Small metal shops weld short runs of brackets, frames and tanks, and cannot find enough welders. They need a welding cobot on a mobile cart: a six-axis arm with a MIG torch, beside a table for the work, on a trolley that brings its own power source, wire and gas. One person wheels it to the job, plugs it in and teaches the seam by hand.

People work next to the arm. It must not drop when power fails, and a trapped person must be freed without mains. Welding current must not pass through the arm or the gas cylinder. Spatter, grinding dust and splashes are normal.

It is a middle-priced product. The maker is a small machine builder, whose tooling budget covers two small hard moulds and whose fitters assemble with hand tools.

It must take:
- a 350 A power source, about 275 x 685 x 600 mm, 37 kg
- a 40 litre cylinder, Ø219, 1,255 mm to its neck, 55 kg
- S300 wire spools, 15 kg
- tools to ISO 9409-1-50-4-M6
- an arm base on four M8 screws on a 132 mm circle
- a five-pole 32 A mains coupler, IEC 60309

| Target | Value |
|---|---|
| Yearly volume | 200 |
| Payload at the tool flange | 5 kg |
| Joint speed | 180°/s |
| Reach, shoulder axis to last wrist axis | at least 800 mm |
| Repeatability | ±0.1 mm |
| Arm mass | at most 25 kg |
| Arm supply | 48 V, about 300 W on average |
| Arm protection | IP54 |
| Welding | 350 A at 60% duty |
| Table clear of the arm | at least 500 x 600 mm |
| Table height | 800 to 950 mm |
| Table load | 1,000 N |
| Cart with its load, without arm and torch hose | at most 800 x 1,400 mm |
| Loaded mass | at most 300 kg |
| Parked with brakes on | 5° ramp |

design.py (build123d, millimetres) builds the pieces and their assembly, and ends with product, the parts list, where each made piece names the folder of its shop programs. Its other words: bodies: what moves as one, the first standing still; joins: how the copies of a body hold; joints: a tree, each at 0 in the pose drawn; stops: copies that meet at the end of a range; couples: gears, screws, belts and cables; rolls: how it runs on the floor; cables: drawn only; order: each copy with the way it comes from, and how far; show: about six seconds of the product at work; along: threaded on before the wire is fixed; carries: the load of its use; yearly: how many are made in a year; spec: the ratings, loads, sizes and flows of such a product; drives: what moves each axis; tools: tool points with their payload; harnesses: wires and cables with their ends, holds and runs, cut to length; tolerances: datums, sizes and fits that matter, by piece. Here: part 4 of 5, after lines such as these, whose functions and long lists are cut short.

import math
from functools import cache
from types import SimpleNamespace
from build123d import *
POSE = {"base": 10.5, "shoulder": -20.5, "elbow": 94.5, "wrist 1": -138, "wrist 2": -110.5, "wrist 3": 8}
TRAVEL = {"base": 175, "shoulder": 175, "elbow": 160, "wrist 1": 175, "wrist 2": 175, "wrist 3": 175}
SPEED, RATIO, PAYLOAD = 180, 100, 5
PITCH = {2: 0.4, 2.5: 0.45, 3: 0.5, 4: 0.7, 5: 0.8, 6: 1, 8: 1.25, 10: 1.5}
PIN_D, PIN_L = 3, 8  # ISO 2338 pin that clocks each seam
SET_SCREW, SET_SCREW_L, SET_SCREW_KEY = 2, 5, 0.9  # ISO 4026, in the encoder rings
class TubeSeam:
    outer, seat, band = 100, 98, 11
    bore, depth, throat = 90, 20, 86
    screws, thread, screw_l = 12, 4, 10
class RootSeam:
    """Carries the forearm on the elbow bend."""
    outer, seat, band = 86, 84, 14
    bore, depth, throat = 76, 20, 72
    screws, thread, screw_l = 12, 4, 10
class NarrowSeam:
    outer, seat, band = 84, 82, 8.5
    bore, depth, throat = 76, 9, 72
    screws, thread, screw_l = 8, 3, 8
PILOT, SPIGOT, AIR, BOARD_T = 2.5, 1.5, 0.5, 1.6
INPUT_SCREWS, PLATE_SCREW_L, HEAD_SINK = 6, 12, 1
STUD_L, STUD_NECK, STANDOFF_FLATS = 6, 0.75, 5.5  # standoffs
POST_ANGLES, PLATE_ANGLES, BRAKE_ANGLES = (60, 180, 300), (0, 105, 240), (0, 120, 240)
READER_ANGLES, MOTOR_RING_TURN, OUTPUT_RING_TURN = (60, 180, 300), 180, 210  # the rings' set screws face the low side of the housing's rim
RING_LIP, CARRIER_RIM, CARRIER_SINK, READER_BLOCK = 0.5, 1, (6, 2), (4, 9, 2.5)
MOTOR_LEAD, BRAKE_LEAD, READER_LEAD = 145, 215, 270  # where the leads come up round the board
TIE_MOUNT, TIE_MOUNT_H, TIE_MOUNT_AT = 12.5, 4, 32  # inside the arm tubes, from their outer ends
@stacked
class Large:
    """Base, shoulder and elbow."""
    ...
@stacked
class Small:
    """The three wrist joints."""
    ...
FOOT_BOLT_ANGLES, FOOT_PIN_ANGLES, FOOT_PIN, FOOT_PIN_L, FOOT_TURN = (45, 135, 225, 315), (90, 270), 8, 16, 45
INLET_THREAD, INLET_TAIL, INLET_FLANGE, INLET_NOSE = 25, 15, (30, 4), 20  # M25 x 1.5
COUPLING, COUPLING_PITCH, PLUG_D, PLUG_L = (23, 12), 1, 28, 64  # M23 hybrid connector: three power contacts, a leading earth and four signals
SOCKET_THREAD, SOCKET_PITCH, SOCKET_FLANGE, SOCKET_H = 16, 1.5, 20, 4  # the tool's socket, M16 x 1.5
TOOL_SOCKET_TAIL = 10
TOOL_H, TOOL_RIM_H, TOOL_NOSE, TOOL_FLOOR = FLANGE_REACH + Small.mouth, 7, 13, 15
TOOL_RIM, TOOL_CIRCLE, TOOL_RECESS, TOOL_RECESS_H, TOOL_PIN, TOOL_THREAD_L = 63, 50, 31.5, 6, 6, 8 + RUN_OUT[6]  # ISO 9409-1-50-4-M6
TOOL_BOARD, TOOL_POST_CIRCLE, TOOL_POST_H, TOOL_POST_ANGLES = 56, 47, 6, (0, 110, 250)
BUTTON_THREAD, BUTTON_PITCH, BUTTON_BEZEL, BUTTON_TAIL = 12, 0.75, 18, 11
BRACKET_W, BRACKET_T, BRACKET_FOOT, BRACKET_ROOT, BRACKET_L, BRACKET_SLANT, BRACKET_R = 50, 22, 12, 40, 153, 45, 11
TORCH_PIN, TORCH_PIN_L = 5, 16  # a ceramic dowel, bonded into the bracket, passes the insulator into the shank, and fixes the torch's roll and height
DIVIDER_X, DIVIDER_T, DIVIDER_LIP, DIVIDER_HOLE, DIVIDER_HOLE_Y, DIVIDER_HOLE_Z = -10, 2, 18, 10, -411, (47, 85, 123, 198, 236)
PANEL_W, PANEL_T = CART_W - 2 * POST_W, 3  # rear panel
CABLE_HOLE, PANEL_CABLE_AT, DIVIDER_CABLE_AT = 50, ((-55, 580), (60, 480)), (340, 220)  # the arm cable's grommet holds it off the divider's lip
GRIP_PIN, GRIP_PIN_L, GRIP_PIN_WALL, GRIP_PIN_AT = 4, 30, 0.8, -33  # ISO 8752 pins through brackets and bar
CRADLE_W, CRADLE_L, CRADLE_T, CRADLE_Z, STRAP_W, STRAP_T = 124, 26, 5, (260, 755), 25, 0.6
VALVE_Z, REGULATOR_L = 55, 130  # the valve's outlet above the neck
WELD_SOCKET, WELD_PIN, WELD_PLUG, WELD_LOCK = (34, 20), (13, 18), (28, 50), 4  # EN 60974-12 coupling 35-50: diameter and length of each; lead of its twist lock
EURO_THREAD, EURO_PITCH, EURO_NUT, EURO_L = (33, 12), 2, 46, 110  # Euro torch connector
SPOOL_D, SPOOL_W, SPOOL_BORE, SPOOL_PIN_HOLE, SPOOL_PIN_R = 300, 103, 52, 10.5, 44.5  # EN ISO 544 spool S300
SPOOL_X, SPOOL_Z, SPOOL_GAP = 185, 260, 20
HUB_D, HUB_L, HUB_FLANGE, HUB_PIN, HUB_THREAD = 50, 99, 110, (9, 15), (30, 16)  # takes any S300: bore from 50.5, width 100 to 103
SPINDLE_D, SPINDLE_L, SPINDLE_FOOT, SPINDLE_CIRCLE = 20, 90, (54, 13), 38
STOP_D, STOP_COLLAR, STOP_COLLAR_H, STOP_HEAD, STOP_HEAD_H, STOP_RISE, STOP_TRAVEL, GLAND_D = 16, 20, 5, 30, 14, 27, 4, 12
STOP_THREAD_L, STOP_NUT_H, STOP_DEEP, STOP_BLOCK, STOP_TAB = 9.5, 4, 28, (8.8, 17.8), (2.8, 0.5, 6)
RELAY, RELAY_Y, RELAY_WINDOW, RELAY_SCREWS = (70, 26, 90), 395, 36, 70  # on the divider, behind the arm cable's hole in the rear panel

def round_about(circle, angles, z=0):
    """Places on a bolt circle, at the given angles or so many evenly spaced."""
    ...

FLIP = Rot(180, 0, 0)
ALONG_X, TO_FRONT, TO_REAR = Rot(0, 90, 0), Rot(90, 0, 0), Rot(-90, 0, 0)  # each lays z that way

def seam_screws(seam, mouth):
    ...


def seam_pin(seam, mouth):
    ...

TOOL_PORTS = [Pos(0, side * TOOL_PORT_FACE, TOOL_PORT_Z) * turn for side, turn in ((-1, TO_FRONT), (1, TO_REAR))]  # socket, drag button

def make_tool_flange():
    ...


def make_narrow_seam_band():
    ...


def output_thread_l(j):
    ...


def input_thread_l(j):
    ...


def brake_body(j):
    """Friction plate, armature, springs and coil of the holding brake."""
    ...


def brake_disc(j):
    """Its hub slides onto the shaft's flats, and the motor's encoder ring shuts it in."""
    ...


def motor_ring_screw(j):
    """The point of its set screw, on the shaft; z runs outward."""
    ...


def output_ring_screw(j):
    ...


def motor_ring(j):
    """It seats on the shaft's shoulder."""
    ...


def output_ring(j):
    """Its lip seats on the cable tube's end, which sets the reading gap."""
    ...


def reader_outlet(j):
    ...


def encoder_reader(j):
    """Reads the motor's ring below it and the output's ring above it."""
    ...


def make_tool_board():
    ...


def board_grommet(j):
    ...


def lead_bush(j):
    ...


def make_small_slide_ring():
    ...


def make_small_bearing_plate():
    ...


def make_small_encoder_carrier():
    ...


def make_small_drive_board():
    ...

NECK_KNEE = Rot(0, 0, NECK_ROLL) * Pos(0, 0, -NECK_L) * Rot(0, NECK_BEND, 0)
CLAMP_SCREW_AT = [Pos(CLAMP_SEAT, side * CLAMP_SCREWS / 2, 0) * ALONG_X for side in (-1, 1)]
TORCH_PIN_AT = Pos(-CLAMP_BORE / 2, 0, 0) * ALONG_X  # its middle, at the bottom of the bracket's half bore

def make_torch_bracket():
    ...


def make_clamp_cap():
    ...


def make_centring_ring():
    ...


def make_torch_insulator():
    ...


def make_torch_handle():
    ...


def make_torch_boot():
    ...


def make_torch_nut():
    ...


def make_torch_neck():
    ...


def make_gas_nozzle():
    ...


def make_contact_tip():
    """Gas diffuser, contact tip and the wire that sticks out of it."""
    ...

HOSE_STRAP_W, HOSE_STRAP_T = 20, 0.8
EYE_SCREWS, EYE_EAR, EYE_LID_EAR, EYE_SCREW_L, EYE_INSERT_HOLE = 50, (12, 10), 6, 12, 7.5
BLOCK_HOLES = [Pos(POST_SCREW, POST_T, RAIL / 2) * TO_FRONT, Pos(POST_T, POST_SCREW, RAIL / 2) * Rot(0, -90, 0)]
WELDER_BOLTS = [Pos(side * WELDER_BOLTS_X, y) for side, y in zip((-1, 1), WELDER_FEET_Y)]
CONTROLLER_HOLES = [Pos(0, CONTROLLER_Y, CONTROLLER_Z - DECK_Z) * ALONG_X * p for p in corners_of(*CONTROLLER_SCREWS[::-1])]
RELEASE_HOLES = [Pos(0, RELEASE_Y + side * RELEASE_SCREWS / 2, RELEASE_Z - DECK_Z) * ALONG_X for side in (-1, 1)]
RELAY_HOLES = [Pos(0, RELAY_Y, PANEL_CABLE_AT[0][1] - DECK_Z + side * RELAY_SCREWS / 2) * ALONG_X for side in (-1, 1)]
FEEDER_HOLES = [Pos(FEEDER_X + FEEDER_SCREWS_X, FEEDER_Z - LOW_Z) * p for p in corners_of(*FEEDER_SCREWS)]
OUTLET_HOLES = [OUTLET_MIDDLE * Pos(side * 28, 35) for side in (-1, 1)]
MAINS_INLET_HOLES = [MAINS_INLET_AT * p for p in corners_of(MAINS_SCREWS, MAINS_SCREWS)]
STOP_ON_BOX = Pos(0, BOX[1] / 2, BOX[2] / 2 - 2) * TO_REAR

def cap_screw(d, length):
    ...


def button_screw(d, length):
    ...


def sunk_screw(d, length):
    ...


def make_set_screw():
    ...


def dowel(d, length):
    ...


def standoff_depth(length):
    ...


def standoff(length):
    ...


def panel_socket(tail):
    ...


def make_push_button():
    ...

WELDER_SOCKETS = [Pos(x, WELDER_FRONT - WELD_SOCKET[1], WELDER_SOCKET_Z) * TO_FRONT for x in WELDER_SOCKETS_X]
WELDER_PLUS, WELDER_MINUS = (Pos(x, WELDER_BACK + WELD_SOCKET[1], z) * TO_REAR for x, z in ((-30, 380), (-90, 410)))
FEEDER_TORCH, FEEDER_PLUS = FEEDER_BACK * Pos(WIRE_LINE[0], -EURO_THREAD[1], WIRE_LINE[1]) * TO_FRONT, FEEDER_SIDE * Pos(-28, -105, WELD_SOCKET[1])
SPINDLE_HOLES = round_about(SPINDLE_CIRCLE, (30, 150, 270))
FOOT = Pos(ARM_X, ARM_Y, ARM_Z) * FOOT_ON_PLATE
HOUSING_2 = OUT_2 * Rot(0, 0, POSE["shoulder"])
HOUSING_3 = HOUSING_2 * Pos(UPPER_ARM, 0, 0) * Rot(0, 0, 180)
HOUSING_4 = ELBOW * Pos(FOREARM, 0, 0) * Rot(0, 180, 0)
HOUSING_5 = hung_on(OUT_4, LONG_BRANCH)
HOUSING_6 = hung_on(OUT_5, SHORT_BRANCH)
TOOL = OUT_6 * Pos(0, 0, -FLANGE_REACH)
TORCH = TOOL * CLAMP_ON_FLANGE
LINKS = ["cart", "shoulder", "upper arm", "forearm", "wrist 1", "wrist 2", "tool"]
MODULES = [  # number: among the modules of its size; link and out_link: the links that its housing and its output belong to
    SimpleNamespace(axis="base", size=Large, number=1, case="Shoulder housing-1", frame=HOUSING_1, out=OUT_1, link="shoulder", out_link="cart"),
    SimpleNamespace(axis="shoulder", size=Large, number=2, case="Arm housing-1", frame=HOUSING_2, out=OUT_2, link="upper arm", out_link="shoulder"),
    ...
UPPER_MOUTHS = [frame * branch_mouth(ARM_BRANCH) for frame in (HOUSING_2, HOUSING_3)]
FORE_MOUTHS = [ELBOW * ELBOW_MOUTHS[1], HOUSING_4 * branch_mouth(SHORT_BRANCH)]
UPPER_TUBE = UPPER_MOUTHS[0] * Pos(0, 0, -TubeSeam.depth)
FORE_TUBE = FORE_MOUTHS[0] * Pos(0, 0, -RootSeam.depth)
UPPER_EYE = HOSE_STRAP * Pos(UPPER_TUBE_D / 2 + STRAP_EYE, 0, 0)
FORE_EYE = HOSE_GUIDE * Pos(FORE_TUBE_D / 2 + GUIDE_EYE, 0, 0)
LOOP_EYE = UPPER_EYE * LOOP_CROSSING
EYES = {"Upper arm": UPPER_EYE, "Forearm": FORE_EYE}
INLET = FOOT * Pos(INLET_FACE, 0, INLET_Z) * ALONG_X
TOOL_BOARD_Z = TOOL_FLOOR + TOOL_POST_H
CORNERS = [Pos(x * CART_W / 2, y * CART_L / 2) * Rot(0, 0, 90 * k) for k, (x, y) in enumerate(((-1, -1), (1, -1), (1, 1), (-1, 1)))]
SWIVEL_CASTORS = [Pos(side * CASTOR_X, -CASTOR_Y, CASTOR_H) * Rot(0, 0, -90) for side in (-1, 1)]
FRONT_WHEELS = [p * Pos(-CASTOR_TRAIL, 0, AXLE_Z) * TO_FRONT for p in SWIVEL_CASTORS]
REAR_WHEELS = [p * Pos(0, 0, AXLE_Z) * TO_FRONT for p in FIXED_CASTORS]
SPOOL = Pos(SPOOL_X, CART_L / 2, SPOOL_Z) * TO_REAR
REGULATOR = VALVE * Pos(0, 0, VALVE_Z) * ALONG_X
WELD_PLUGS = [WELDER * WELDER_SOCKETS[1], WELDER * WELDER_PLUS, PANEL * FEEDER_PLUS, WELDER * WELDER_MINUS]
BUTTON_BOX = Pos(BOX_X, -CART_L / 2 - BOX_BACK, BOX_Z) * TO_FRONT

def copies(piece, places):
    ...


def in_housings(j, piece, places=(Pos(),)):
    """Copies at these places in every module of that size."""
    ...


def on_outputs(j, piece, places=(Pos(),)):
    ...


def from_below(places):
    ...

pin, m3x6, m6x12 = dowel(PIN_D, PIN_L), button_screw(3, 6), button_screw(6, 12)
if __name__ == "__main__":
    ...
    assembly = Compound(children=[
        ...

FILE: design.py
        *in_housings(Small, make_small_bearing_plate()),  # Small bearing plate
        *in_housings(Small, lead_bush(Small), round_about(2 * Small.lead_r, [MOTOR_LEAD])),  # Small lead bush
        *in_housings(Small, cap_screw(3, PLATE_SCREW_L), round_about(Small.plate_circle, PLATE_ANGLES, Small.plate_top)),  # Small plate screw
        *in_housings(Small, brake_body(Small)),  # Small brake
        *in_housings(Small, brake_disc(Small)),  # Small brake disc
        *in_housings(Small, make_small_encoder_carrier()),  # Small encoder carrier
        *in_housings(Small, button_screw(3, Small.brake_screw_l), round_about(Small.brake_circle, BRAKE_ANGLES, Small.reader_z - CARRIER_SINK[1])),  # Small brake screw
        *in_housings(Small, motor_ring(Small)),  # Small motor encoder ring
        *in_housings(Small, make_set_screw(), [motor_ring_screw(Small) * Pos(0, 0, SET_SCREW_L)]),  # Small motor ring screw
        *in_housings(Small, output_ring(Small)),  # Small output encoder ring
        *in_housings(Small, make_set_screw(), [output_ring_screw(Small) * Pos(0, 0, SET_SCREW_L)]),  # Small output ring screw
        *in_housings(Small, encoder_reader(Small)),  # Small encoder reader
        *in_housings(Small, button_screw(3, Small.reader_screw_l), round_about(Small.brake_circle, READER_ANGLES, Small.reader_z + Small.reader_h)),  # Small reader screw
        *in_housings(Small, standoff(Small.posts[0]), round_about(Small.post_circle, POST_ANGLES, Small.plate_top)),  # Small board standoff
        *in_housings(Small, make_small_drive_board(), [Pos(0, 0, Small.board_z)]),  # Small drive board
        *in_housings(Small, board_grommet(Small), [Pos(0, 0, Small.board_z)]),  # Small grommet
        *in_housings(Small, standoff(Small.posts[1]), round_about(Small.post_circle, POST_ANGLES, Small.board_z + BOARD_T)),  # Small cap standoff
        *on_outputs(Small, make_small_slide_ring()),  # Small slide ring
        *on_outputs(Small, pin, [seam_pin(Small.seam, Pos(0, 0, Small.mouth))]),  # Small seam pin
        *on_outputs(Small, sunk_screw(Small.seam.thread, Small.seam.screw_l), seam_screws(Small.seam, Pos(0, 0, Small.mouth))),  # Small seam screw
        *on_outputs(Small, make_narrow_seam_band(), [Pos(0, 0, Small.mouth)]),  # Small seam band
        TOOL * make_tool_flange(),  # Tool flange-1
        *copies(standoff(TOOL_POST_H), [TOOL * p for p in round_about(TOOL_POST_CIRCLE, TOOL_POST_ANGLES, TOOL_FLOOR)]),  # Tool board standoff
        TOOL * Pos(0, 0, TOOL_BOARD_Z) * make_tool_board(),  # Tool board-1
        *copies(button_screw(3, 5), [TOOL * p for p in round_about(TOOL_POST_CIRCLE, TOOL_POST_ANGLES, TOOL_BOARD_Z + BOARD_T)]),  # Tool board screw
        TOOL * TOOL_PORTS[0] * panel_socket(TOOL_SOCKET_TAIL),  # Tool socket-1
        TOOL * TOOL_PORTS[1] * make_push_button(),  # Drag button-1
        TOOL * make_centring_ring(),  # Centring ring-1
        TOOL * Pos(-TOOL_CIRCLE / 2, 0, -TOOL_RECESS_H) * dowel(TOOL_PIN, 2 * TOOL_RECESS_H),  # Tool dowel-1
        TORCH * make_torch_bracket(),  # Torch bracket-1
        TORCH * TORCH_PIN_AT * Pos(0, 0, -TORCH_PIN_L / 2) * dowel(TORCH_PIN, TORCH_PIN_L),  # Torch dowel-1
        *copies(cap_screw(6, 20), from_below([TOOL * p for p in round_about(TOOL_CIRCLE, 4, -BRACKET_FOOT)])),  # Bracket screw
        TORCH * make_clamp_cap(),  # Clamp cap-1
        *copies(cap_screw(4, 20), [TORCH * p for p in CLAMP_SCREW_AT]),  # Clamp screw
        TORCH * make_torch_insulator(),  # Torch insulator-1
        TORCH * make_torch_handle(),  # Torch handle-1
        TORCH * make_torch_boot(),  # Torch boot-1
        TORCH * make_torch_nut(),  # Torch nut-1
        TORCH * make_torch_neck(),  # Torch neck-1
        TORCH * NECK_KNEE * make_gas_nozzle(),  # Gas nozzle-1
        TORCH * NECK_KNEE * make_contact_tip(),  # Contact tip-1
    ])


# ================================================================ pieces, bodies, joints and order
UP, DOWN, LEFT, RIGHT, FRONT, REAR = [0, 0, 1], [0, 0, -1], [-1, 0, 0], [1, 0, 0], [0, -1, 0], [0, 1, 0]
WHITE, CART_GREY, CART_BLACK, ORANGE, YELLOW = "#eef1f4 paint", "#465261 paint", "#15171c paint", "#e8481f paint", "#e6d24a plastic"
STEEL, ALU, HARD_ALU, CAST_ALU = "mild steel S235", "aluminium 6061-T6", "aluminium 7075-T6", "aluminium A356"


def at(frame, x=0, y=0, z=0):
    return list((frame * Pos(x, y, z)).position)


def way(frame, x=0, y=0, z=1):
    return list(((frame * Pos(x, y, z)).position - frame.position).normalized())


def named(piece, count, first=1):
    return [f"{piece}-{k}" for k in range(first, first + count)]


def of(m, *pieces):
    """The copies of these pieces in one module."""
    j = m.size
    counts = {"reducer screw": j.screws, "output screw": j.screws, "seam screw": j.seam.screws, "rotor screw": INPUT_SCREWS, "plate screw": len(PLATE_ANGLES),
              "brake screw": len(BRAKE_ANGLES), "reader screw": len(READER_ANGLES), **dict.fromkeys(("board standoff", "cap standoff", "cap washer", "cap screw"), len(POST_ANGLES))}
    return [name for piece in pieces for name in named(f"{j.name} {piece}", counts.get(piece, 1), (m.number - 1) * counts.get(piece, 1) + 1)]


def threads(places, d, length, male=False, pitch=None):
    return [{"male": male, "d": d, "pitch": pitch or PITCH[d], "from": at(p), "to": at(p, z=length)} for p in places]


def made(material, finish, *names, **more):
    return {name: {"folder": name.lower().replace(" ", "_"), "material": material, "finish": finish, **more} for name in names}


def standard(sold_as, *names, **more):
    return {name: {"bought": sold_as, **more} for name in names}


def locked(screw, *names, **more):
    return standard(f"{screw} with thread lock", *names, **more)


def unit(sold_as, *parts):
    """Each part: name, material, finish, grams, and its threads if it has any."""
    return {name: {"bought": sold_as, "material": material, "finish": finish, "grams": grams, **({"threads": tapped[0]} if tapped else {})} for name, material, finish, grams, *tapped in parts}


def standoff_piece(name, length):
    tapped = threads([Pos(0, 0, -STUD_NECK)], 3, STUD_NECK - STUD_L, male=True) + threads([Pos(0, 0, length)], 3, -standoff_depth(length))
    return unit(f"male-female hexagon standoff M3 x {length} + {STUD_L}, 5.5 across flats, brass", (name, "brass", "brass", round(0.22 * length, 1), tapped))

def module_pieces(j, reducer, motor, brake, grams, bearings, band_folder):
    n = j.name
    g = iter(grams)
    return {
        **made("PC-ABS", "#b4bcc6 plastic", f"{n} cap"),
        **made("foam", "#b4bcc6 rubber", f"{n} gasket"),
        **made(HARD_ALU, "aluminium", f"{n} rotor shaft", f"{n} output flange"),
        **made(ALU, "aluminium", f"{n} bearing plate", f"{n} encoder carrier"),
        **made("stainless steel 304", "stainless steel", f"{n} cable tube"),
        **made("acetal (POM)", "#3a3f46 plastic", f"{n} slide ring"),
        **made("FR4", "green", f"{n} drive board"),
        **made("silicone", "#e4e8ec rubber", f"{n} seam band", folder=band_folder),
        **unit(reducer, (f"{n} reducer housing", "alloy steel", "grey steel", next(g)),
               (f"{n} reducer output", "bearing steel", "bright steel", next(g), threads(round_about(j.out_circle, j.screws, j.out_face), j.thread, output_thread_l(j))),
               (f"{n} wave generator", "alloy steel", "bright steel", next(g), threads(round_about(j.in_circle, INPUT_SCREWS, j.input_end), j.in_thread, -input_thread_l(j)))),
        **unit(motor, (f"{n} stator", "laminated silicon steel", "steel", next(g)), (f"{n} windings", "copper, potted", "copper", next(g)), (f"{n} rotor", "steel ring with neodymium magnets", "nickel", next(g))),
        **unit(brake, (f"{n} brake", STEEL, "zinc steel", next(g)), (f"{n} brake disc", "steel hub, disc with linings", "blackened steel", next(g))),
        **unit(f"dual absolute magnetic encoder {j.ring}, 19 bit, SPI, 3.3 V, rings with set screw hubs", (f"{n} encoder reader", "glass-epoxy", "#1c3f8c plastic", next(g)),
               (f"{n} motor encoder ring", "steel", "blackened steel", next(g), threads([motor_ring_screw(j)], SET_SCREW, (j.ring - j.ring_bore) / 2)),
               (f"{n} output encoder ring", "steel", "blackened steel", next(g), threads([output_ring_screw(j)], SET_SCREW, (j.ring - j.tube_d) / 2))),
        **locked(f"ISO4026 M{SET_SCREW}x{SET_SCREW_L}", f"{n} motor ring screw", f"{n} output ring screw"),
        **locked(f"ISO7380 M3x{j.reader_screw_l}", f"{n} reader screw"),
        **standard(bearings[0], f"{n} rotor bearing inner ring", f"{n} rotor bearing outer ring"),
        **standard(bearings[1], f"{n} tube bearing inner ring", f"{n} tube bearing outer ring", material="bearing steel", finish="steel"),
        **unit(f"slit rubber grommet for a {j.grommet} mm hole, {j.grommet} x {j.bundle}", (f"{n} grommet", "rubber", "black rubber", 0.3)),
        **unit(f"slit rubber cable bush for a {j.tube_bore} mm bore, {j.bundle} inside", (f"{n} cable bush", "rubber", "black rubber", 0.6)),
        **unit(f"rubber cable sleeve for a {j.lead_hole} mm hole", (f"{n} lead bush", "rubber", "black rubber", 0.2)),
        **standoff_piece(f"{n} board standoff", j.posts[0]),
        **standoff_piece(f"{n} cap standoff", j.posts[1]),
        **locked(f"ISO4762 M{j.thread}x{j.screw_l}", f"{n} reducer screw"),
        **locked(f"ISO4762 M{j.thread}x{j.out_screw_l}", f"{n} output screw"),
        **locked(f"ISO4762 M{j.in_thread}x{j.in_screw_l}", f"{n} rotor screw"),
        **locked(f"ISO4762 M3x{PLATE_SCREW_L}", f"{n} plate screw"),
        **locked(f"ISO7380 M3x{j.brake_screw_l}", f"{n} brake screw"),
        **unit("nylon sealing washer 3 x 6 x 0.5", (f"{n} cap washer", "PA6", "white plastic", 0.01)),
        **standard("ISO7380 M3x6", f"{n} cap screw", finish="stainless steel"),
        **locked(f"ISO10642 M{j.seam.thread}x{j.seam.screw_l}", f"{n} seam screw"),
        **standard(f"ISO2338 {PIN_D}x{PIN_L}", f"{n} seam pin"),
    }


def panel_thread(d, pitch, length):
    return threads([Pos()], d, length, male=length < 0, pitch=pitch)


def twist_locks(*places):
    return threads(places, WELD_PIN[0], -WELD_PIN[1] - 1, pitch=WELD_LOCK)


WORK_CLIP = "sprung crocodile clip for the work lead, 500 A"
CYLINDER_BAND = f"plastic-coated stainless steel band {STRAP_W} x {STRAP_T} with toggle latch"
PIECES = {
    # powder-coated, but for tabletop, return tab and return saddle; the earth stud's toothed washer cuts through the coat
    **made(STEEL, CART_GREY, "Side rail", "Cross rail", "Handle rail", "Corner block", "Post", "Button post", "Deck", "Castor pad", "Cylinder tray", "Tray skid", "Cylinder cradle"),
    **made(STEEL, "#343a48 steel", "Tabletop", "Return saddle", "Return tab"),
    **made("rubber", "black rubber", "Cylinder mat"),
    **made(STEEL, "#343a48 paint", "Handle bar"),
    **made(STEEL, CART_BLACK, "Divider", "Rear panel", "Arm plate"),
    **made(ALU, CART_BLACK, "Handle bracket"),
    **made("PA12", YELLOW, "Button box", "Button box back"),
    **made("phenolic laminate", "#1d1a18 plastic", "Insulating sheet", "Insulating bush", "Torch insulator"),
    **made(CAST_ALU, WHITE, "Shoulder housing", "Arm housing", "Elbow bend", "Short wrist housing", "Long wrist housing"),
    **made(ALU, WHITE, "Foot", "Upper arm tube", "Forearm tube", "Tool flange"),
    **made(ALU, "aluminium", "Torch bracket", "Clamp cap", "Centring ring"),
    **made("silicone", "#e4e8ec rubber", "Upper arm band", folder="tube_seam_band"),
    **made("silicone", "#e4e8ec rubber", "Forearm root band", folder="root_seam_band"),
    **made("silicone", "#e4e8ec rubber", "Forearm band", folder="narrow_seam_band"),
    **made("FR4", "green", "Tool board"),
    # hollow units, ordered with an output that stands 3 proud as a pilot, and size 14 with M2.5 in its input end; the large motor is wound for 180 degrees a second
    **module_pieces(Large, "strain wave reducer, size 25, hollow, piloted output, 100 to 1, 67 N m", "frameless torque motor 85 x 13, bore 51, 1.4 N m, 48 V, 3000 rpm",
                    "spring-applied brake 2.2 N m, 48 V, bore 24 with two flats, 66 x 16", (1428, 420, 200, 164, 168, 120, 265, 28, 12, 20, 26), ("BEARING 6805", "BEARING 6903"), "wide_seam_band"),
    **module_pieces(Small, "strain wave reducer, size 14, high-torque build, hollow, piloted output, 100 to 1, 10 N m", "frameless torque motor 50 x 8, bore 26, 0.25 N m, 48 V, 5000 rpm",
                    "spring-applied brake 0.3 N m, 48 V, bore 14 with two flats, 39 x 10", (483, 142, 68, 40, 43, 33, 55, 9, 4, 6, 7), ("BEARING 6802", "ball bearing 6700, 10 x 15 x 4"), "narrow_seam_band"),
    **locked("ISO7380 M8x12", "Post screw", "Castor screw"),
    **standard("ISO7089 M8", "Arm plate washer"),
    **locked("ISO4762 M8x40", "Arm plate screw"),
    **standard("ISO4032 M8", "Arm plate nut"),
    **locked("ISO7380 M6x12", "Handle screw", "Controller screw", "Welder screw"),
    **standard("ISO7380 M6x12 with nylon patch", "Panel screw"),  # liquid thread lock would crack the plastic cases
    **standard("ISO7380 M6x20", "Earth stud", finish="zinc steel"),
    **standard("ISO4032 M6", "Earth nut"),
    **unit("toothed lock washer 6.4 x 11, DIN 6798", ("Earth washer", "zinc steel", "zinc steel", 0.3)),
    **standard("TAPPING 2.9x9.5", "Box screw"),
    **standard("INSERT M4x5", "Box insert", "Hose eye insert"),
    **locked("ISO7380 M4x8", "Box mounting screw"),
    **locked("ISO4762 M8x35", "Foot screw"),
    **standard(f"ISO2338 {FOOT_PIN}x{FOOT_PIN_L}", "Foot dowel"),
    **standard(f"ISO2338 {PIN_D}x{PIN_L}", "Upper arm pin", "Forearm pin"),
    **locked("ISO10642 M4x10", "Upper arm screw", "Forearm root screw"),
    **locked("ISO10642 M3x8", "Forearm screw"),
    **locked("ISO7380 M3x5", "Tool board screw"),
    **standard("ISO2338 6x12", "Tool dowel"),
    **unit(f"zirconia dowel pin {TORCH_PIN} x {TORCH_PIN_L}", ("Torch dowel", "zirconia ceramic", "white plastic", 1.9)),
    **unit(f"slotted spring pin ISO 8752 {GRIP_PIN} x {GRIP_PIN_L}, heavy duty, 11.24 kN", ("Handle pin", "spring steel", "blackened steel", 1.8)),
    **locked("ISO4762 M6x20", "Bracket screw", finish="stainless steel"),
    **locked("ISO4762 M4x20", "Clamp screw", finish="stainless steel"),
    **standoff_piece("Tool board standoff", TOOL_POST_H),
    **unit("fixed castor with side brake, 125 x 32 PU, plate 100 x 85, 200 kg", ("Fixed castor bracket", "zinc steel", "zinc steel", 450),
           ("Fixed castor wheel", "PA6", "#c9ced2 plastic", 140), ("Fixed castor tyre", "polyurethane", "#44464a plastic", 170)),
    **unit("swivel castor, 125 x 32 PU, plate 100 x 85, 200 kg", ("Swivel castor plate", "zinc steel", "zinc steel", 295), ("Swivel castor fork", "zinc steel", "zinc steel", 380),
           ("Swivel castor wheel", "PA6", "#c9ced2 plastic", 140), ("Swivel castor tyre", "polyurethane", "#44464a plastic", 170)),
    **unit("MIG welding power source 350 A, 3 x 380 V", ("Welder case", "steel", "#4c5052 paint", 33000, twist_locks(WELDER_PLUS, WELDER_MINUS) + threads(WELDER_BOLTS, 6, 12)), ("Welder trim", "ABS", ORANGE, 600), ("Welder bumper", "ABS", ORANGE, 80),
           ("Welder front", "ABS", "#333b46 plastic", 2300, twist_locks(*WELDER_SOCKETS)), ("Welder panel", "PC", "#c3cbd8 plastic", 300), ("Welder ledge", "ABS", ORANGE, 40),
           ("Welder display", "PC", "#15171c plastic", 2), ("Welder lifting eye", "zinc steel", "zinc steel", 120)),
    **unit("robot controller with 48 V 600 W supply, braking chopper, fused brake supply and delayed two-channel stop relays",
           ("Controller", "steel", CART_BLACK, 6000, threads([p * Pos(0, 0, -DIVIDER_T) for p in CONTROLLER_HOLES], 6, -12))),
    **unit("four-roll wire feeder with gas valve, 24 V", ("Wire feeder", "steel", ORANGE, 7000,
           threads(FEEDER_HOLES, 6, -12) + twist_locks(FEEDER_PLUS) + threads([FEEDER_TORCH], EURO_THREAD[0], -EURO_THREAD[1], male=True, pitch=EURO_PITCH))),
    **unit("mains box with IEC 60309 five-pole flanged inlet, switch, fuses and earth current trip, 3 x 400 V 32 A", ("Mains inlet", "PA6", "#c0281e plastic", 230),
           ("Mains box", "PC", "#3a3a48 plastic", 600, [t for d, holes in ((6, OUTLET_HOLES), (5, MAINS_INLET_HOLES)) for t in threads([p * Pos(0, 0, PANEL_T) for p in holes], d, 12)])),
    **standard("ISO7380 M5x16 with nylon patch", "Mains inlet screw"),
    **unit("brake release unit for the robot controller, with its own battery, 48 V 1 A fused output, axis selector and hold-to-run button",
           ("Brake release", "steel", "#e6d24a paint", 1400, threads([p * Pos(0, 0, -DIVIDER_T) for p in RELEASE_HOLES], 6, -12))),
    **unit(f"AC and DC current relay with a {RELAY_WINDOW} mm window, opens at 10 A in 20 ms, 24 V", ("Stray current relay", "PC", "grey plastic", 220, threads([p * Pos(0, 0, -DIVIDER_T) for p in RELAY_HOLES], 4, -8))),
    **standard("ISO7380 M4x8 with nylon patch", "Relay screw"),
    **unit("tubular cable lug 50 mm2, M10, crimped", ("Return lug", "copper, tinned", "tin", 16.5)),
    **standard("ISO4762 M10x25", "Return screw", finish="zinc steel"),
    **standard("ISO7089 M10", "Return washer"),
    **standard("ISO7040 M10", "Return nut"),
    **unit("P-clip 16 mm, band 12 wide, rubber-lined steel, M5", ("Gas clip band", "zinc steel", "zinc steel", 6.8), ("Gas clip liner", "rubber", "black rubber", 1.7)),
    **standard("ISO4762 M5x12", "Gas clip screw"),
    **standard("ISO7040 M5", "Gas clip nut"),
    **unit("welding cable plug 35-50, twist lock, 400 A", ("Weld plug", "brass", "black rubber", 110, panel_thread(WELD_PIN[0], WELD_LOCK, -WELD_PIN[1]))),
    **unit("Euro connector for a MIG torch hose", ("Torch connector", "brass", "black plastic", 210, threads([Pos()], EURO_THREAD[0], 1 - EURO_THREAD[1], pitch=EURO_PITCH))),
    **standard(f"self-adhesive cable tie mount {TIE_MOUNT} x {TIE_MOUNT}", "Upper arm tie mount", "Forearm tie mount", material="PA6", finish="white plastic", grams=0.4),
    **unit("spool hub for S300 with friction brake, drive pin and cap", ("Spool spindle", "zinc steel", "zinc steel", 460, threads(SPINDLE_HOLES, 6, SPINDLE_FOOT[1] - 2)),
           ("Spool hub", "PA6-GF30", "black plastic", 290, threads([Pos(0, 0, SPOOL_GAP + HUB_L)], HUB_THREAD[0], -HUB_THREAD[1], pitch=2)),
           ("Spool hub cap", "PA6-GF30", "black plastic", 60, threads([Pos(0, 0, SPOOL_GAP + SPOOL_W)], HUB_THREAD[0], -HUB_THREAD[1], male=True, pitch=2))),
    **unit("welding wire 1.2 mm on spool S300, 15 kg", ("Wire spool", "steel", "#23272e plastic", 15700)),
    **unit(f"rubber grommet for a {CABLE_HOLE} mm hole, {PANEL_T} mm panel", ("Panel grommet", "rubber", "black rubber", 8)),
    **unit(f"rubber grommet for a {CABLE_HOLE} mm hole, {DIVIDER_T} mm panel", ("Divider grommet", "rubber", "black rubber", 8)),
    **unit("shielding gas cylinder 40 l with valve", ("Gas cylinder", "steel", "#b4bcc6 paint", 54300), ("Cylinder valve", "brass", "#1b1b1b paint", 700, threads([Pos(22, 0, VALVE_Z) * ALONG_X], 22, 14, male=True, pitch=1.814))),
    **unit("gas regulator with gauge, W21.8 x 1/14", ("Gas regulator", "brass", "chrome", 800, threads([Pos(0, 0, 22)], 22, 14, pitch=1.814))),
    **standard(CYLINDER_BAND, "Cylinder strap", material="stainless steel", finish="black plastic", grams=70, flexible=True),
    **unit(CYLINDER_BAND, ("Cylinder strap latch", "stainless steel", "stainless steel", 60)),
    **unit(f"self-adhesive rubber edge guard for {CRADLE_T} mm plate", ("Cradle guard", "rubber", "black rubber", 6)),
    **made("PA12", "black plastic", "Upper arm hose eye", "Upper arm hose loop eye", "Forearm hose eye"),
    **made("PA12", "black plastic", "Upper arm hose eye lid", "Forearm hose eye lid", folder="hose_eye_lid"),
    **standard(f"worm-drive hose clamp 90-110 x {HOSE_STRAP_W}, black-coated stainless steel", "Upper arm hose strap", material="stainless steel", finish="black plastic", grams=55, flexible=True),
    **standard(f"worm-drive hose clamp 70-90 x {HOSE_STRAP_W}, black-coated stainless steel", "Forearm hose strap", material="stainless steel", finish="black plastic", grams=50, flexible=True),
    **standard(f"ISO7380 M4x{EYE_SCREW_L} with nylon patch", "Hose eye screw"),
    **standard(WORK_CLIP, "Work clamp", material="zinc steel", finish="zinc steel", grams=150, flexible=True),
    **unit(WORK_CLIP, ("Work clamp grip", "PVC", "#e3b51e plastic", 25)),
    **unit("panel push button 12 mm, momentary, 2 A", ("Push button", "stainless steel", "stainless steel", 8, panel_thread(BUTTON_THREAD, BUTTON_PITCH, -BUTTON_TAIL))),
    **unit("panel nut M12 x 0.75", ("Push button nut", "brass", "nickel", 1, panel_thread(BUTTON_THREAD, BUTTON_PITCH, 2))),
    **unit("panel push button 12 mm with status light ring, 3.3 V", ("Drag button", "aluminium", "black plastic", 6, panel_thread(BUTTON_THREAD, BUTTON_PITCH, -BUTTON_TAIL))),
    **unit("emergency stop button 16 mm, 30 mm head, twist release, 2 NC", ("Emergency stop body", "PA6", "black plastic", 5, threads([Pos(0, 0, -STOP_THREAD_L)], STOP_D, 9, male=True, pitch=1)),
           ("Emergency stop head", "PA6", "#d8351f plastic", 6), ("Emergency stop contacts", "PA6", "grey plastic", 5), ("Emergency stop nut", "PA6", "grey plastic", 1.5, threads([Pos(0, 0, -5.9)], STOP_D, 3.9, pitch=1))),
    **unit("cable gland M12 with bend guard", ("Cable gland", "PA6", "black plastic", 6, panel_thread(GLAND_D, 1.5, -8))),
    **unit("lock nut M12 x 1.5", ("Cable gland nut", "PA6", "black plastic", 1, panel_thread(GLAND_D, 1.5, 3))),
    **unit("circular connector M23, 3 + PE + 4 pins, panel, 630 V 28 A, with leads", ("Base socket", "brass, nickel plated", "nickel", 60,
           panel_thread(INLET_THREAD, SOCKET_PITCH, -INLET_TAIL) + threads([Pos(0, 0, INLET_NOSE)], COUPLING[0], -COUPLING[1], male=True, pitch=COUPLING_PITCH))),
    **unit("circular cable plug M23, 3 + PE + 4 contacts, screened, 630 V 28 A", ("Arm plug", "zinc alloy", "black paint", 110, threads([Pos()], COUPLING[0], -COUPLING[1], pitch=COUPLING_PITCH))),
    **standard("ISO7380 M4x10", "Foot earth screw", finish="zinc steel"),
    **unit("toothed lock washer 4.3 x 8, DIN 6798", ("Foot earth washer", "zinc steel", "zinc steel", 0.1)),
    **unit("circular connector M12 A, 8 pins, panel, 30 V 2 A, with leads", ("Tool socket", "brass, nickel plated", "nickel", 16, panel_thread(SOCKET_THREAD, SOCKET_PITCH, -TOOL_SOCKET_TAIL))),
    # torch, hose and Euro connector are sold as one; the hose is listed with the harnesses
    **unit("gas-cooled MIG machine torch 350 A with long neck and a locating hole in its shank", ("Torch handle", "PA6-GF30", "#4b5068 plastic", 330), ("Torch boot", "rubber", "#1e2029 rubber", 90), ("Torch nut", "brass", "brass", 140),
           ("Torch neck", "brass", "brass", 420), ("Gas nozzle", "copper", "nickel", 80), ("Contact tip", "copper", "copper", 30)),
}

UPPER_HOLDER, FORE_HOLDER = ([*[f"{limb} hose {part}-1" for part in ("strap", "eye", "eye lid")], *named("Hose eye insert", 2, 2 * k + 1), *named("Hose eye screw", 2, 2 * k + 1)] for k, limb in enumerate(EYES))
UPPER_HOLDER += ["Upper arm hose loop eye-1", *named("Hose eye insert", 2, 5), *named("Hose eye screw", 2, 5)]
BODIES = {link: [] for link in LINKS}
BODIES["upper arm"] += ["Upper arm tube-1", "Upper arm tie mount-1", *UPPER_HOLDER, *named("Upper arm pin", 2), *named("Upper arm band", 2), *named("Upper arm screw", 2 * TubeSeam.screws)]
BODIES["forearm"] += ["Elbow bend-1", "Forearm tube-1", "Forearm tie mount-1", *FORE_HOLDER, *named("Forearm pin", 2), "Forearm root band-1", "Forearm band-1",
                      *named("Forearm root screw", RootSeam.screws), *named("Forearm screw", NarrowSeam.screws)]
TORCH_PARTS = ["Torch handle-1", "Torch boot-1", "Torch nut-1", "Torch neck-1", "Gas nozzle-1", "Contact tip-1"]
BODIES["tool"] += ["Tool flange-1", "Tool board-1", *named("Tool board standoff", 3), *named("Tool board screw", 3), "Tool socket-1", "Drag button-1", "Centring ring-1", "Tool dowel-1",
                   "Torch bracket-1", "Torch dowel-1", *named("Bracket screw", 4), "Clamp cap-1", *named("Clamp screw", 2), "Torch insulator-1", *TORCH_PARTS]
PRESSED = [("tube bearing outer ring", "rotor shaft"), ("rotor bearing inner ring", "rotor shaft"), ("cable tube", "output flange"), ("seam pin", "output flange"),
           ("cable bush", "cable tube"), ("lead bush", "bearing plate")]
BONDED = [("rotor", "rotor shaft"), ("rotor bearing outer ring", "bearing plate")]  # retaining compound; the cable tube slides out of its bearing
JOINS, JOINTS, COUPLES, DRIVES = [], [], [], []
for m, inner_link, outer_link in zip(MODULES, LINKS, LINKS[1:]):
    spinning = f"{m.axis} rotor"
    BODIES[m.link] += [m.case, *of(m, "cap", "gasket", "cap washer", "cap screw", "stator", "windings", "reducer housing", "reducer screw", "rotor bearing outer ring", "bearing plate", "lead bush", "plate screw",
                                   "brake", "brake screw", "encoder carrier", "encoder reader", "reader screw", "board standoff", "drive board", "grommet", "cap standoff")]
    BODIES[m.out_link] += of(m, "reducer output", "output flange", "output screw", "cable tube", "cable bush", "tube bearing inner ring", "output encoder ring", "output ring screw", "slide ring", "seam pin", "seam screw", "seam band")
    BODIES[spinning] = of(m, "wave generator", "rotor shaft", "rotor", "rotor screw", "tube bearing outer ring", "rotor bearing inner ring", "brake disc", "motor encoder ring", "motor ring screw")
    JOINS += [[*of(m, *pair), "press"] for pair in PRESSED] + [[*of(m, *pair), "glue"] for pair in BONDED]
    JOINS += [[*of(m, part), m.case, "glue"] for part in ("stator", "gasket")]  # by retaining compound, and by its adhesive back
    JOINTS += [{"name": m.axis, "type": "hinge", "on": inner_link, "moves": outer_link, "at": at(m.frame, z=m.size.seat), "axis": way(m.frame), "range": [side * TRAVEL[m.axis] - POSE[m.axis] for side in (-1, 1)]},
               {"name": spinning, "type": "hinge", "on": m.link, "moves": spinning, "at": at(m.frame), "axis": way(m.frame)}]
    COUPLES += [{"follows": spinning, "drive": m.axis, "ratio": RATIO if m.link == outer_link else -RATIO, "between": of(m, "wave generator", "reducer output"), "unit": True}]
    DRIVES += [{"joint": m.axis, "by": of(m, "stator", "rotor"), "rated": m.size.rated, "peak": m.size.peak, "speed": SPEED, "brake": True}]
ROLLING = []
for k, side in enumerate(("left", "right"), 1):
    BODIES[f"{side} fork"] = [f"Swivel castor fork-{k}"]
    JOINTS += [{"name": f"{side} swivel", "type": "hinge", "on": "cart", "moves": f"{side} fork", "at": at(SWIVEL_CASTORS[k - 1]), "axis": UP}]
    for wheel, kind, carrier, frame in ((f"front {side} wheel", "Swivel", f"{side} fork", FRONT_WHEELS[k - 1]), (f"rear {side} wheel", "Fixed", "cart", REAR_WHEELS[k - 1])):
        BODIES[wheel] = [f"{kind} castor wheel-{k}", f"{kind} castor tyre-{k}"]
        JOINTS += [{"name": wheel, "type": "hinge", "on": carrier, "moves": wheel, "at": at(frame), "axis": RIGHT}]
        ROLLING += [[wheel, f"{kind} castor tyre-{k}"]]
BODIES.update({"spool": ["Wire spool-1", "Spool hub-1", "Spool hub cap-1"], "stop button": ["Emergency stop head-1"]})
JOINTS += [{"name": "spool", "type": "hinge", "on": "cart", "moves": "spool", "at": at(SPOOL, z=SPOOL_GAP), "axis": REAR},
           {"name": "stop button", "type": "slide", "on": "cart", "moves": "stop button", "at": at(BUTTON_BOX * STOP_ON_BOX), "axis": DOWN, "range": [0, STOP_TRAVEL], "holds_by": ["Emergency stop body-1", "Emergency stop head-1"]}]

# the frames, MIG welded: each rail with the corner blocks at its two ends
LOW_RAILS = {"Cross rail-1": (1, 2), "Side rail-2": (2, 3), "Cross rail-2": (3, 4), "Side rail-1": (4, 1)}
HIGH_RAILS = {"Handle rail-1": (5, 6), "Side rail-4": (6, 7), "Cross rail-3": (7, 8), "Side rail-3": (8, 5)}
WELDS = {
    **{name: [f"Corner block-{k}" for k in blocks] for name, blocks in (LOW_RAILS | HIGH_RAILS).items()},
    **dict.fromkeys(("Cross rail-4", "Cross rail-5"), ["Side rail-3", "Side rail-4"]),
    "Castor pad-1": ["Side rail-1", "Cross rail-1"],
    "Castor pad-2": ["Side rail-2", "Cross rail-1"],
    "Castor pad-3": ["Side rail-2", "Cross rail-2"],
    **dict.fromkeys(named("Cylinder cradle", 2), ["Rear panel-1"]),
    "Return saddle-1": ["Cross rail-1"],
    "Return tab-1": ["Tabletop-1"],
    "Tray skid-1": ["Cylinder tray-1"],
    "Deck-1": list(LOW_RAILS),
    "Tabletop-1": [*HIGH_RAILS, "Cross rail-4", "Cross rail-5"],
    "Divider-1": ["Deck-1", "Handle rail-1", *named("Cross rail", 3, 3)],
    "Rear panel-1": ["Cross rail-2", "Cross rail-3"],
    "Cylinder tray-1": ["Side rail-1", "Cross rail-2", "Rear panel-1"],
}
JOINS += [[name, other, "weld"] for name, others in WELDS.items() for other in others]
JOINS += [[name, host, "press"] for piece, host in (("Upper arm pin", "Upper arm tube-1"), ("Forearm pin", "Forearm tube-1"), ("Foot dowel", "Arm plate-1")) for name in named(piece, 2)]
JOINS += [[name, "Button box back-1", "press"] for name in named("Box insert", 2)]  # knurled, and melted in
JOINS += [[name, host, "tie"] for name in named("Cylinder strap", 2) for host in ("Gas cylinder-1", "Rear panel-1")]
JOINS += [[f"{limb} {part}-1", f"{limb} {host}-1", how] for limb in EYES for part, host, how in (("tie mount", "tube", "glue"), ("hose strap", "tube", "clamp"), ("hose strap", "hose eye", "clamp"))]
JOINS += [[name, f"{eye} eye-1", "press"] for k, eye in enumerate(("Upper arm hose", "Forearm hose", "Upper arm hose loop")) for name in named("Hose eye insert", 2, 2 * k + 1)]  # knurled, and melted in
JOINS += [[f"Handle pin-{k}", host, "press"] for k in (1, 2) for host in (f"Handle bracket-{k}", "Handle bar-1")]
JOINS += [[f"Cradle guard-{k}", f"Cylinder cradle-{k}", "glue"] for k in (1, 2)] + [["Cylinder mat-1", "Cylinder tray-1", "glue"], ["Gas cylinder-1", "Cylinder mat-1", "rests"]]
JOINS += [["Work clamp-1", "Return saddle-1", "clamp"], ["Torch dowel-1", "Torch bracket-1", "glue"], ["Clamp cap-1", "Torch insulator-1", "clamp"], ["Torch insulator-1", "Torch handle-1", "clamp"]]


def put(names, source=None, travel=0, **more):
    names = [names] if isinstance(names, str) else names
    return {"put": names, **({"from": source, "travel": travel} if source else {}), **more}


def group(name, *steps):
    return {"group": name, "steps": list(steps)}


def each_along(names, places, travel):
    """One step for each copy, which comes in along the z of its place."""
    return [put(name, way(place), travel) for name, place in zip(names, places)]


def frame_steps(rails):
    steps = [put(f"Corner block-{next(iter(rails.values()))[0]}")]
    for name, (_, block) in rails.items():
        steps += [put(name, UP, 40), put(f"Corner block-{block}", UP, 40)]
    return steps[:-1]


def module_steps(m):
    """A joint is built and tested on the bench: stator, gearing and output flange from the output end, the rest from the cap end.
    Its bus is threaded through the open tube; the slit bush and grommet then go round it."""
    j, cap_end, output_end = m.size, way(m.frame), way(m.frame, z=-1)
    return [
        group(f"{m.axis} shaft", put(of(m, "rotor shaft")), put(of(m, "rotor"), cap_end, 60), put(of(m, "tube bearing outer ring", "tube bearing inner ring"), output_end, 12)),
        group(f"{m.axis} gear", put(of(m, "reducer housing", "reducer output", "wave generator")), put(f"@{m.axis} shaft", cap_end, 10), put(of(m, "rotor screw"), cap_end, 60),
              put(of(m, "rotor bearing outer ring", "rotor bearing inner ring"), cap_end, 40)),
        group(f"{m.axis} flange", put(of(m, "output flange")), put(of(m, "cable tube"), cap_end, 25), put(of(m, "slide ring"), cap_end, 130),
              put(of(m, "seam pin"), way(m.out, 1, 0, 0), 12)),
        group(f"{m.axis} plate", put(of(m, "bearing plate")), put(of(m, "lead bush"), cap_end, 10)),
        group(f"{m.axis} joint", put(m.case), put(of(m, "stator", "windings"), output_end, 75), put(f"@{m.axis} gear", output_end, 105), put(of(m, "reducer screw"), output_end, 30),
              put(f"@{m.axis} plate", cap_end, 70), put(of(m, "plate screw"), cap_end, 70), put(f"@{m.axis} flange", output_end, 120), put(of(m, "output screw"), output_end, 25),
              put(of(m, "brake", "brake disc"), cap_end, 60), put(of(m, "motor encoder ring"), cap_end, 45), put(of(m, "motor ring screw"), way(m.frame * motor_ring_screw(j)), 12),
              put(of(m, "encoder carrier"), cap_end, 45), put(of(m, "brake screw"), cap_end, 65), put(of(m, "encoder reader"), cap_end, 45), put(of(m, "reader screw"), cap_end, 45),
              put(of(m, "output encoder ring"), cap_end, 40), put(of(m, "output ring screw"), way(m.frame * output_ring_screw(j)), 12),
              put(of(m, "board standoff"), cap_end, 65), put(of(m, "drive board"), cap_end, 35), put(of(m, "cap standoff"), cap_end, 35),
              put(of(m, "cable bush"), output_end, 8), put(of(m, "grommet"), cap_end, 6)),
    ]


def seam_steps(m):
    return each_along(of(m, "seam screw"), seam_screws(m.size.seam, m.out * Pos(0, 0, m.size.mouth)), 14)


def tube_steps(name, seam, mouth, end=0):
    return each_along(named(f"{name} screw", seam.screws, end * seam.screws + 1), seam_screws(seam, mouth), 14)


M1, M2, M3, M4, M5, M6 = MODULES
ORDER = [
    *frame_steps(LOW_RAILS),
    put(named("Castor pad", 3), DOWN, 20),
    put("Cylinder tray-1", DOWN, 20),
    put("Tray skid-1", DOWN, 20),
    put("Return saddle-1", DOWN, 30),
    put("Deck-1", UP, 20),
    put("Divider-1", UP, 20),
    group("table", *frame_steps(HIGH_RAILS), put(["Cross rail-4", "Cross rail-5"], UP, 40), put("Tabletop-1", UP, 20), put("Return tab-1", DOWN, 40)),
    put("@table", UP, 20),
    put("Rear panel-1", REAR, 260),
    put(named("Cylinder cradle", 2), REAR, 30),
    *[put(name, way(corner, -1, -1, 0), 100) for name, corner in zip(["Button post-1", *named("Post", 3)], CORNERS)],
    *[put(named("Post screw", 2, 2 * k + 1), way(place), 20) for k, place in enumerate(corner * hole for corner in CORNERS for hole in BLOCK_HOLES)],
    *[put([f"Fixed castor {part}-{k}" for part in ("bracket", "wheel", "tyre")], DOWN, 20) for k in (1, 2)],
    *[put([f"Swivel castor {part}-{k}" for part in ("plate", "fork", "wheel", "tyre")], DOWN, 20) for k in (1, 2)],
    *[put(named("Castor screw", 2, 2 * k + 1), path=[[0, 0, -20], [60 if k % 2 else -60, 0, 0], [0, 0, -140]]) for k in range(8)],
    group("handle", put("Handle bar-1"), put("Handle bracket-1", RIGHT, 30), put("Handle bracket-2", LEFT, 30), put(named("Handle pin", 2), UP, 40)),
    put("@handle", FRONT, 20),
    put(named("Handle screw", 4), path=[[0, 60, 0], [0, 0, -60], [0, -200, 0]]),
    put("Insulating sheet-1", UP, 10),
    put("Arm plate-1", UP, 10),
    put(named("Insulating bush", 4), UP, 35),
    put(named("Arm plate washer", 4), UP, 15),
    put(named("Arm plate screw", 4), UP, 55),
    put(named("Arm plate nut", 4), path=[[0, 0, -60], [0, -80, 0], [320, 0, 0]]),
    put(named("Foot dowel", 2), UP, 12),
    put(named("Panel grommet", 2), REAR, 12),
    put("Divider grommet-1", LEFT, 12),
    put("Controller-1", LEFT, 320),
    put(["Brake release-1", "Stray current relay-1"], path=[[-20, 0, 0], [0, -40, 0], [-300, 0, 0]]),
    put([*named("Controller screw", 6), *named("Relay screw", 2)], RIGHT, 20),
    put("Wire feeder-1", REAR, 30),
    put(named("Panel screw", 4), FRONT, 20),
    put(["Spool spindle-1", "Spool hub-1"], REAR, 30),
    put(named("Panel screw", 3, 5), FRONT, 20),
    put("Mains box-1", FRONT, 60),
    put(named("Panel screw", 2, 8), REAR, 20),
    put("Mains inlet-1", REAR, 20),
    put(named("Mains inlet screw", 4), REAR, 20),
    put("Return screw-1", path=[[30, 0, 0], [0, -60, 0], [200, 0, 0]]),
    *[put(f"Return {part}-1", path=[[-22, 0, 0], [0, -60, 0], [260, 0, 0]]) for part in ("lug", "washer", "nut")],
    put(["Gas clip band-1", "Gas clip liner-1"], REAR, 20),
    put("Gas clip screw-1", REAR, 25),
    put("Gas clip nut-1", FRONT, 15),
    put("Earth stud-1", REAR, 25),
    *[put(f"Earth {part}-{k}", FRONT, 20) for k in (1, 2) for part in ("washer", "nut")],
    put(["Welder case-1", *named("Welder trim", 2), *named("Welder bumper", 2), "Welder front-1", "Welder panel-1", *named("Welder display", 2), "Welder ledge-1", "Welder lifting eye-1"], path=[[0, 50, 0], [320, 0, 0]]),
    put("Welder screw-1", path=[[0, 0, -70], [0, 200, 0], [320, 0, 0]]),
    put("Welder screw-2", path=[[0, 0, -70], [100, 0, 0]]),
    *[step for m in MODULES for step in module_steps(m)],
    group("foot", put("Foot-1"), put("Base socket-1", way(INLET), 30), put("Foot earth washer-1", DOWN, 12), put("Foot earth screw-1", DOWN, 20)),
    put("@foot", UP, 15),
    put(named("Foot screw", 4), UP, 105),
    put("@base joint", UP, 25),
    *seam_steps(M1),
    put("@shoulder joint", way(HOUSING_2), 25),
    *seam_steps(M2),
    group("upper tube", put("Upper arm tube-1"), put("Upper arm tie mount-1", way(UPPER_TUBE), 45), put(named("Upper arm pin", 2), way(HOUSING_2), 12)),
    put("@upper tube", way(UPPER_TUBE), 25),
    *tube_steps("Upper arm", TubeSeam, UPPER_MOUTHS[0]),
    put("@elbow joint", way(UPPER_TUBE), 25),
    *tube_steps("Upper arm", TubeSeam, UPPER_MOUTHS[1], 1),
    put("Elbow bend-1", way(HOUSING_3, z=-1), 25),
    *seam_steps(M3),
    group("forearm tube", put("Forearm tube-1"), put("Forearm tie mount-1", way(FORE_TUBE), 45), put(named("Forearm pin", 2), way(HOUSING_4), 12)),
    put("@forearm tube", way(FORE_TUBE), 25),
    *tube_steps("Forearm root", RootSeam, FORE_MOUTHS[0]),
    put("@wrist 1 joint", way(FORE_TUBE), 15),
    *tube_steps("Forearm", NarrowSeam, FORE_MOUTHS[1]),
    put("@wrist 2 joint", way(HOUSING_4, z=-1), 20),
    *seam_steps(M4),
    put("@wrist 3 joint", way(HOUSING_5, z=-1), 20),
    *seam_steps(M5),
    group("tool end", put("Tool flange-1"), put(named("Tool board standoff", 3), way(TOOL), 45), put("Tool board-1", way(TOOL), 40),
          put(named("Tool board screw", 3), way(TOOL), 40), *each_along(["Tool socket-1", "Drag button-1"], [TOOL * p for p in TOOL_PORTS], 18)),
    put("@tool end", way(HOUSING_6, z=-1), 20),
    *seam_steps(M6),
    *[put(of(m, part), way(m.frame), 45) for m in MODULES for part in ("gasket", "cap", "cap washer", "cap screw")],
    put([*named("Large seam band", 3), *named("Small seam band", 3), *named("Upper arm band", 2), "Forearm root band-1", "Forearm band-1"], in_place="opened"),  # closed rings, slipped on before each seam is joined and now pushed over its screws
    put(["Centring ring-1", "Tool dowel-1"], way(TOOL, z=-1), 12),
    group("torch holder", put("Torch bracket-1"), put("Torch dowel-1", way(TORCH, 1, 0, 0), 30)),
    put("@torch holder", way(TOOL, z=-1), 12),
    put(named("Bracket screw", 4), way(TOOL, z=-1), 25),
    group("torch", put(TORCH_PARTS[:2]), put("Torch insulator-1", way(TORCH, z=-1), 35), put(TORCH_PARTS[2:], way(TORCH, z=-1), 20)),
    put("@torch", way(TORCH, 1, 0, 0), 30),
    put("Clamp cap-1", way(TORCH, 1, 0, 0), 30),
    put(named("Clamp screw", 2), way(TORCH, 1, 0, 0), 35),

    *[step for k, (limb, eye) in enumerate(EYES.items()) for step in (
        group(f"{limb} eye", put(f"{limb} hose eye-1"), put(named("Hose eye insert", 2, 2 * k + 1), way(eye * ALONG_X), 8)), put(f"@{limb} eye", way(eye * ALONG_X), 20),
        put(f"{limb} hose strap-1", in_place="opened"))],
    put("Arm plug-1", way(INLET), 20),
    put("Torch connector-1", UP, 20),
    group("loop eye", put("Upper arm hose loop eye-1"), put(named("Hose eye insert", 2, 5), way(UPPER_EYE * ALONG_X), 8)),
    *[put(names, way(eye * ALONG_X), 25) for k, (lid, eye) in enumerate((("@loop eye", UPPER_EYE), ("Forearm hose eye lid-1", FORE_EYE), ("Upper arm hose eye lid-1", LOOP_EYE)))
      for names in (lid, named("Hose eye screw", 2, 2 * k + 1))],
    *each_along(named("Weld plug", 4), WELD_PLUGS, 25),
    put("Wire spool-1", REAR, 110),
    put("Spool hub cap-1", REAR, 25),
    put("Cylinder mat-1", UP, 10),
    put(named("Cradle guard", 2), REAR, 30),
    put(["Gas cylinder-1", "Cylinder valve-1"], REAR, 260),
    put(named("Cylinder strap", 2), in_place="tied"),
    put(named("Cylinder strap latch", 2), REAR, 20),  # each comes on its band, and is now shut
    put("Gas regulator-1", way(REGULATOR), 18),
    group("box back", put("Button box back-1"), put(named("Box insert", 2), REAR, 8)),
    group("button box", put("Button box-1"), put(named("Push button", 3), FRONT, 15), put(named("Push button nut", 3), REAR, 40), put(["Emergency stop body-1", "Emergency stop head-1"], UP, 35),
          put("Emergency stop nut-1", path=[[0, 0, -20], [0, 30, 0]]), put("Emergency stop contacts-1", path=[[0, 0, -10], [0, 30, 0]]), put("Cable gland-1", DOWN, 12), put("Cable gland nut-1", path=[[0, 0, 7], [0, 30, 0]]),
          put("@box back", REAR, 10), put(named("Box screw", 4), REAR, 15)),
    put("@button box", FRONT, 20),
    put(named("Box mounting screw", 2), path=[[0, 100, 0], [-100, 0, 0]]),
    put(["Work clamp-1", "Work clamp grip-1"], FRONT, 25),
]


# ================================================================ wiring
def board_end(m, ref, **more):
    return {"board": of(m, "drive board")[0], "ref": ref, **more}


def end(copy, by, place, **more):
    """An end on a bought unit: it leaves along the z of its place, with its pins along y."""
    return {"on": copy, "by": by, "at": at(place), "out": way(place), "row": way(place, 0, 1, 0), **more}


def hold(copy, place):
    return {"by": copy, "at": at(place), "along": way(place)}


def pin_to_pin(*cores):
    return [[net, f"a.{k}", f"b.{k}", wire, amps] for k, (net, wire, amps) in enumerate(cores, 1)]


def harness(name, after, a, b, *run, holds=None, cover=None, **conductors):
    via = ["a", *run, "b"]
    return {"name": name, **({"after": after} if after else {}), "ends": {"a": a, "b": b}, "holds": holds or {}, "runs": [{"via": via, "cover": cover} if cover else via], **conductors}


# ---------------------------------------------------------------- inside the arm
def round_board(m, angle):
    """Up through a notch in the board's edge and over it."""
    j = m.size
    return [at(m.frame * Rot(0, 0, angle), j.board / 2 - inward, 0, j.board_z + rise) for inward, rise in ((0, 0), (1, 12))]


def module_leads(m):
    j, joint = m.size, f"@{m.axis} joint"
    motor, brake = (m.frame * Rot(0, 0, angle) for angle in (MOTOR_LEAD, BRAKE_LEAD))
    motor_l, brake_l, reader_l = j.leads
    return [
        harness(f"{m.axis} motor lead", joint, end(*of(m, "windings"), "lead", motor * Pos(j.lead_r, 0, j.coil_top)), board_end(m, "J3", fitted_in_place=True), motor_l, *round_board(m, MOTOR_LEAD),
                wires=pin_to_pin(*[(f"PHASE_{phase}", f"{j.phase_wire} silicone {colour}", j.phase_amps) for phase, colour in zip("UVW", ("yellow", "red", "black"))])),
        harness(f"{m.axis} brake lead", joint, end(*of(m, "brake"), "lead", brake * Pos(j.brake / 2, 0, j.brake_top - 4) * ALONG_X), board_end(m, "J4"), brake_l, *round_board(m, BRAKE_LEAD),
                wires=pin_to_pin(("+48V_SAFE", "AWG26 silicone red", 0.12), ("BRAKE", "AWG26 silicone blue", 0.12))),
        harness(f"{m.axis} encoder lead", joint, end(*of(m, "encoder reader"), "lead", m.frame * reader_outlet(j) * ALONG_X), board_end(m, "J5"), reader_l, *round_board(m, READER_LEAD),
                wires=pin_to_pin(*[(net, f"AWG28 flex {colour}", 0.05) for net, colour in ENCODER_CORES.items()])),
    ]


def bus_wires(size, amps, brakes, plus="+48V"):
    """The power pair, and on the signal plug the supply for so many joints' brakes and gates."""
    cores = [("GND", "power", 1, size, "black", amps), (plus, "power", 2, size, "red", amps)]
    cores += [("+48V_SAFE", "signal", 3, "AWG26", "orange", round(SAFE_AMPS * brakes, 2))] if brakes else []
    return [[net, f"a_{plug}.{pin}", f"b_{plug}.{pin}", f"{wire} flex {colour}", load] for net, plug, pin, wire, colour, load in cores]


def can_pair(start="a_signal", pins=(1, 2)):
    """A twisted pair of its own, of 120 ohms, unbroken from plug to plug."""
    cores = [[net, str(pin), str(k), colour, 0.05] for k, (pin, (net, colour)) in enumerate(zip(pins, CAN_CORES.items()), 1)]
    return [{"kind": "2xAWG28 twisted pair robot cable", "d": 1.6, "from": start, "to": "b_signal", "cores": cores}]


def bus_ends(side, m, refs, **more):
    return {f"{side}_{plug}": board_end(m, ref, keyed="J1 and J2 have the same pins, as have J6 and J7: either plug works in either", **more) for plug, ref in zip(BUS_PLUGS, refs)}


def foot_ends(way_out, mates):
    """The inline pairs in the foot, where the base joint parts from the socket."""
    return {f"b_{plug}": {"by": by, "at": at(FOOT, -25, 0, z), "out": way(FOOT, 0, way_out, 0), "row": way(FOOT, 1, 0, 0), "mates": f"{mates}.b_{plug}", "after": "@base joint"}
            for plug, by, z in zip(BUS_PLUGS, ("XT30", "JST SM 3"), (16, 30))}


def tube_holds(m):
    """The wires and the CAN pair lie loose in the cable tube, and twist between the bush in the output and the grommet in the board."""
    places = {"bush": (*of(m, "cable bush"), m.out * Pos(0, 0, m.size.hub_end + 2)), "grommet": (*of(m, "grommet"), m.frame * Pos(0, 0, m.size.board_z + BOARD_T / 2))}
    return {name: {**hold(copy, place), "after": copy} for name, (copy, place) in places.items()}


def fork(place):
    return {"at": at(place), "along": way(place)}


def notch(side, m):
    """The bus comes up through the board's edge, and parts there for its two plugs."""
    return {f"{side}_fork": fork(m.frame * Pos(m.size.board / 2, 0, m.size.board_z))}


def link_holds(limb, tube, mount, **more):
    return {"braid": fork(tube * Pos(20, 0, 10)), "tie": {"tie": f"{limb} tie mount-1", "at": at(mount, z=TIE_MOUNT_H + 3.2), "along": way(tube), **more}}


def twisted(*via):
    return {"via": list(via), "cover": "twisted"}


def tails(side, start, lengths):
    """The power pair lies side by side under the cap."""
    return [{"via": [start, length, f"{side}_{plug}"], "cover": cover} for plug, length, cover in zip(BUS_PLUGS, lengths, ("bonded", "twisted"))]


def down_tube(m, lengths):
    return [*tails("a", "grommet", lengths), ["grommet", m.size.bus_twist, "bush"]]


def in_branch(m):
    return at(m.frame, m.size.barrel / 2 - 6, 0, 16)


def tube_bus(m, near, far_ends, holds, runs, wires, refs=("J1", "J6")):
    """The bus through a joint; near: the lengths of its tails on that joint's board.
    The plugs pass a large joint's tube; in a wrist, the crimped contacts pass, and click into their housings on the bench."""
    ends = bus_ends("a", m, refs, fitted_in_place=m.size is Small) | far_ends
    return {"name": f"{m.axis} bus", "after": of(m, "cap standoff")[0], "ends": ends, "holds": tube_holds(m) | holds, "runs": down_tube(m, near) + runs, "wires": wires, "cables": can_pair()}


def bus_to_branch(m, other, joined, near, length, far, wires):
    return tube_bus(m, near, bus_ends("b", other, BRANCH_PLUGS, after=joined), notch("b", other), [twisted("bush", length, in_branch(other), "b_fork"), *tails("b", "b_fork", far)], wires)


BUS_PLUGS, BRANCH_PLUGS, SAFE_AMPS = ("power", "signal"), ("J2", "J7"), 0.15
CAN_CORES = {"CANH": "yellow", "CANL": "green"}
ARM_PINS = {"+48V": 1, "PE": 2, "GND": 3, "+48V_SAFE": 4, "CANH": 5, "CANL": 6}  # M23: 2 is the leading earth contact, bonded to the shell; 5 and 6 are the signal contacts A and B
ENCODER_CORES = {"+3V3": "red", "GND": "black", "SCK": "yellow", "MISO": "green", "MOSI": "blue", "CS_MOTOR": "white", "CS_OUTPUT": "grey"}
TOOL_CORES = {"+24V_TOOL": "brown", "GND": "blue", "DI0": "white", "DI1": "green", "DO0": "yellow", "DO1": "grey", "AI": "pink", "AO": "red"}
M12_COLOURS = ["white", "brown", "green", "yellow", "grey", "pink", "blue", "red"]  # IEC 61076-2-101, pins 1 to 8
SOCKET_TAIL, BUTTON_END = (TOOL * port * Pos(0, 0, -tail) * FLIP * Rot(0, 0, 90) for port, tail in zip(TOOL_PORTS, (TOOL_SOCKET_TAIL, BUTTON_TAIL)))
HARNESSES = [
    *[lead for m in MODULES for lead in module_leads(m)],
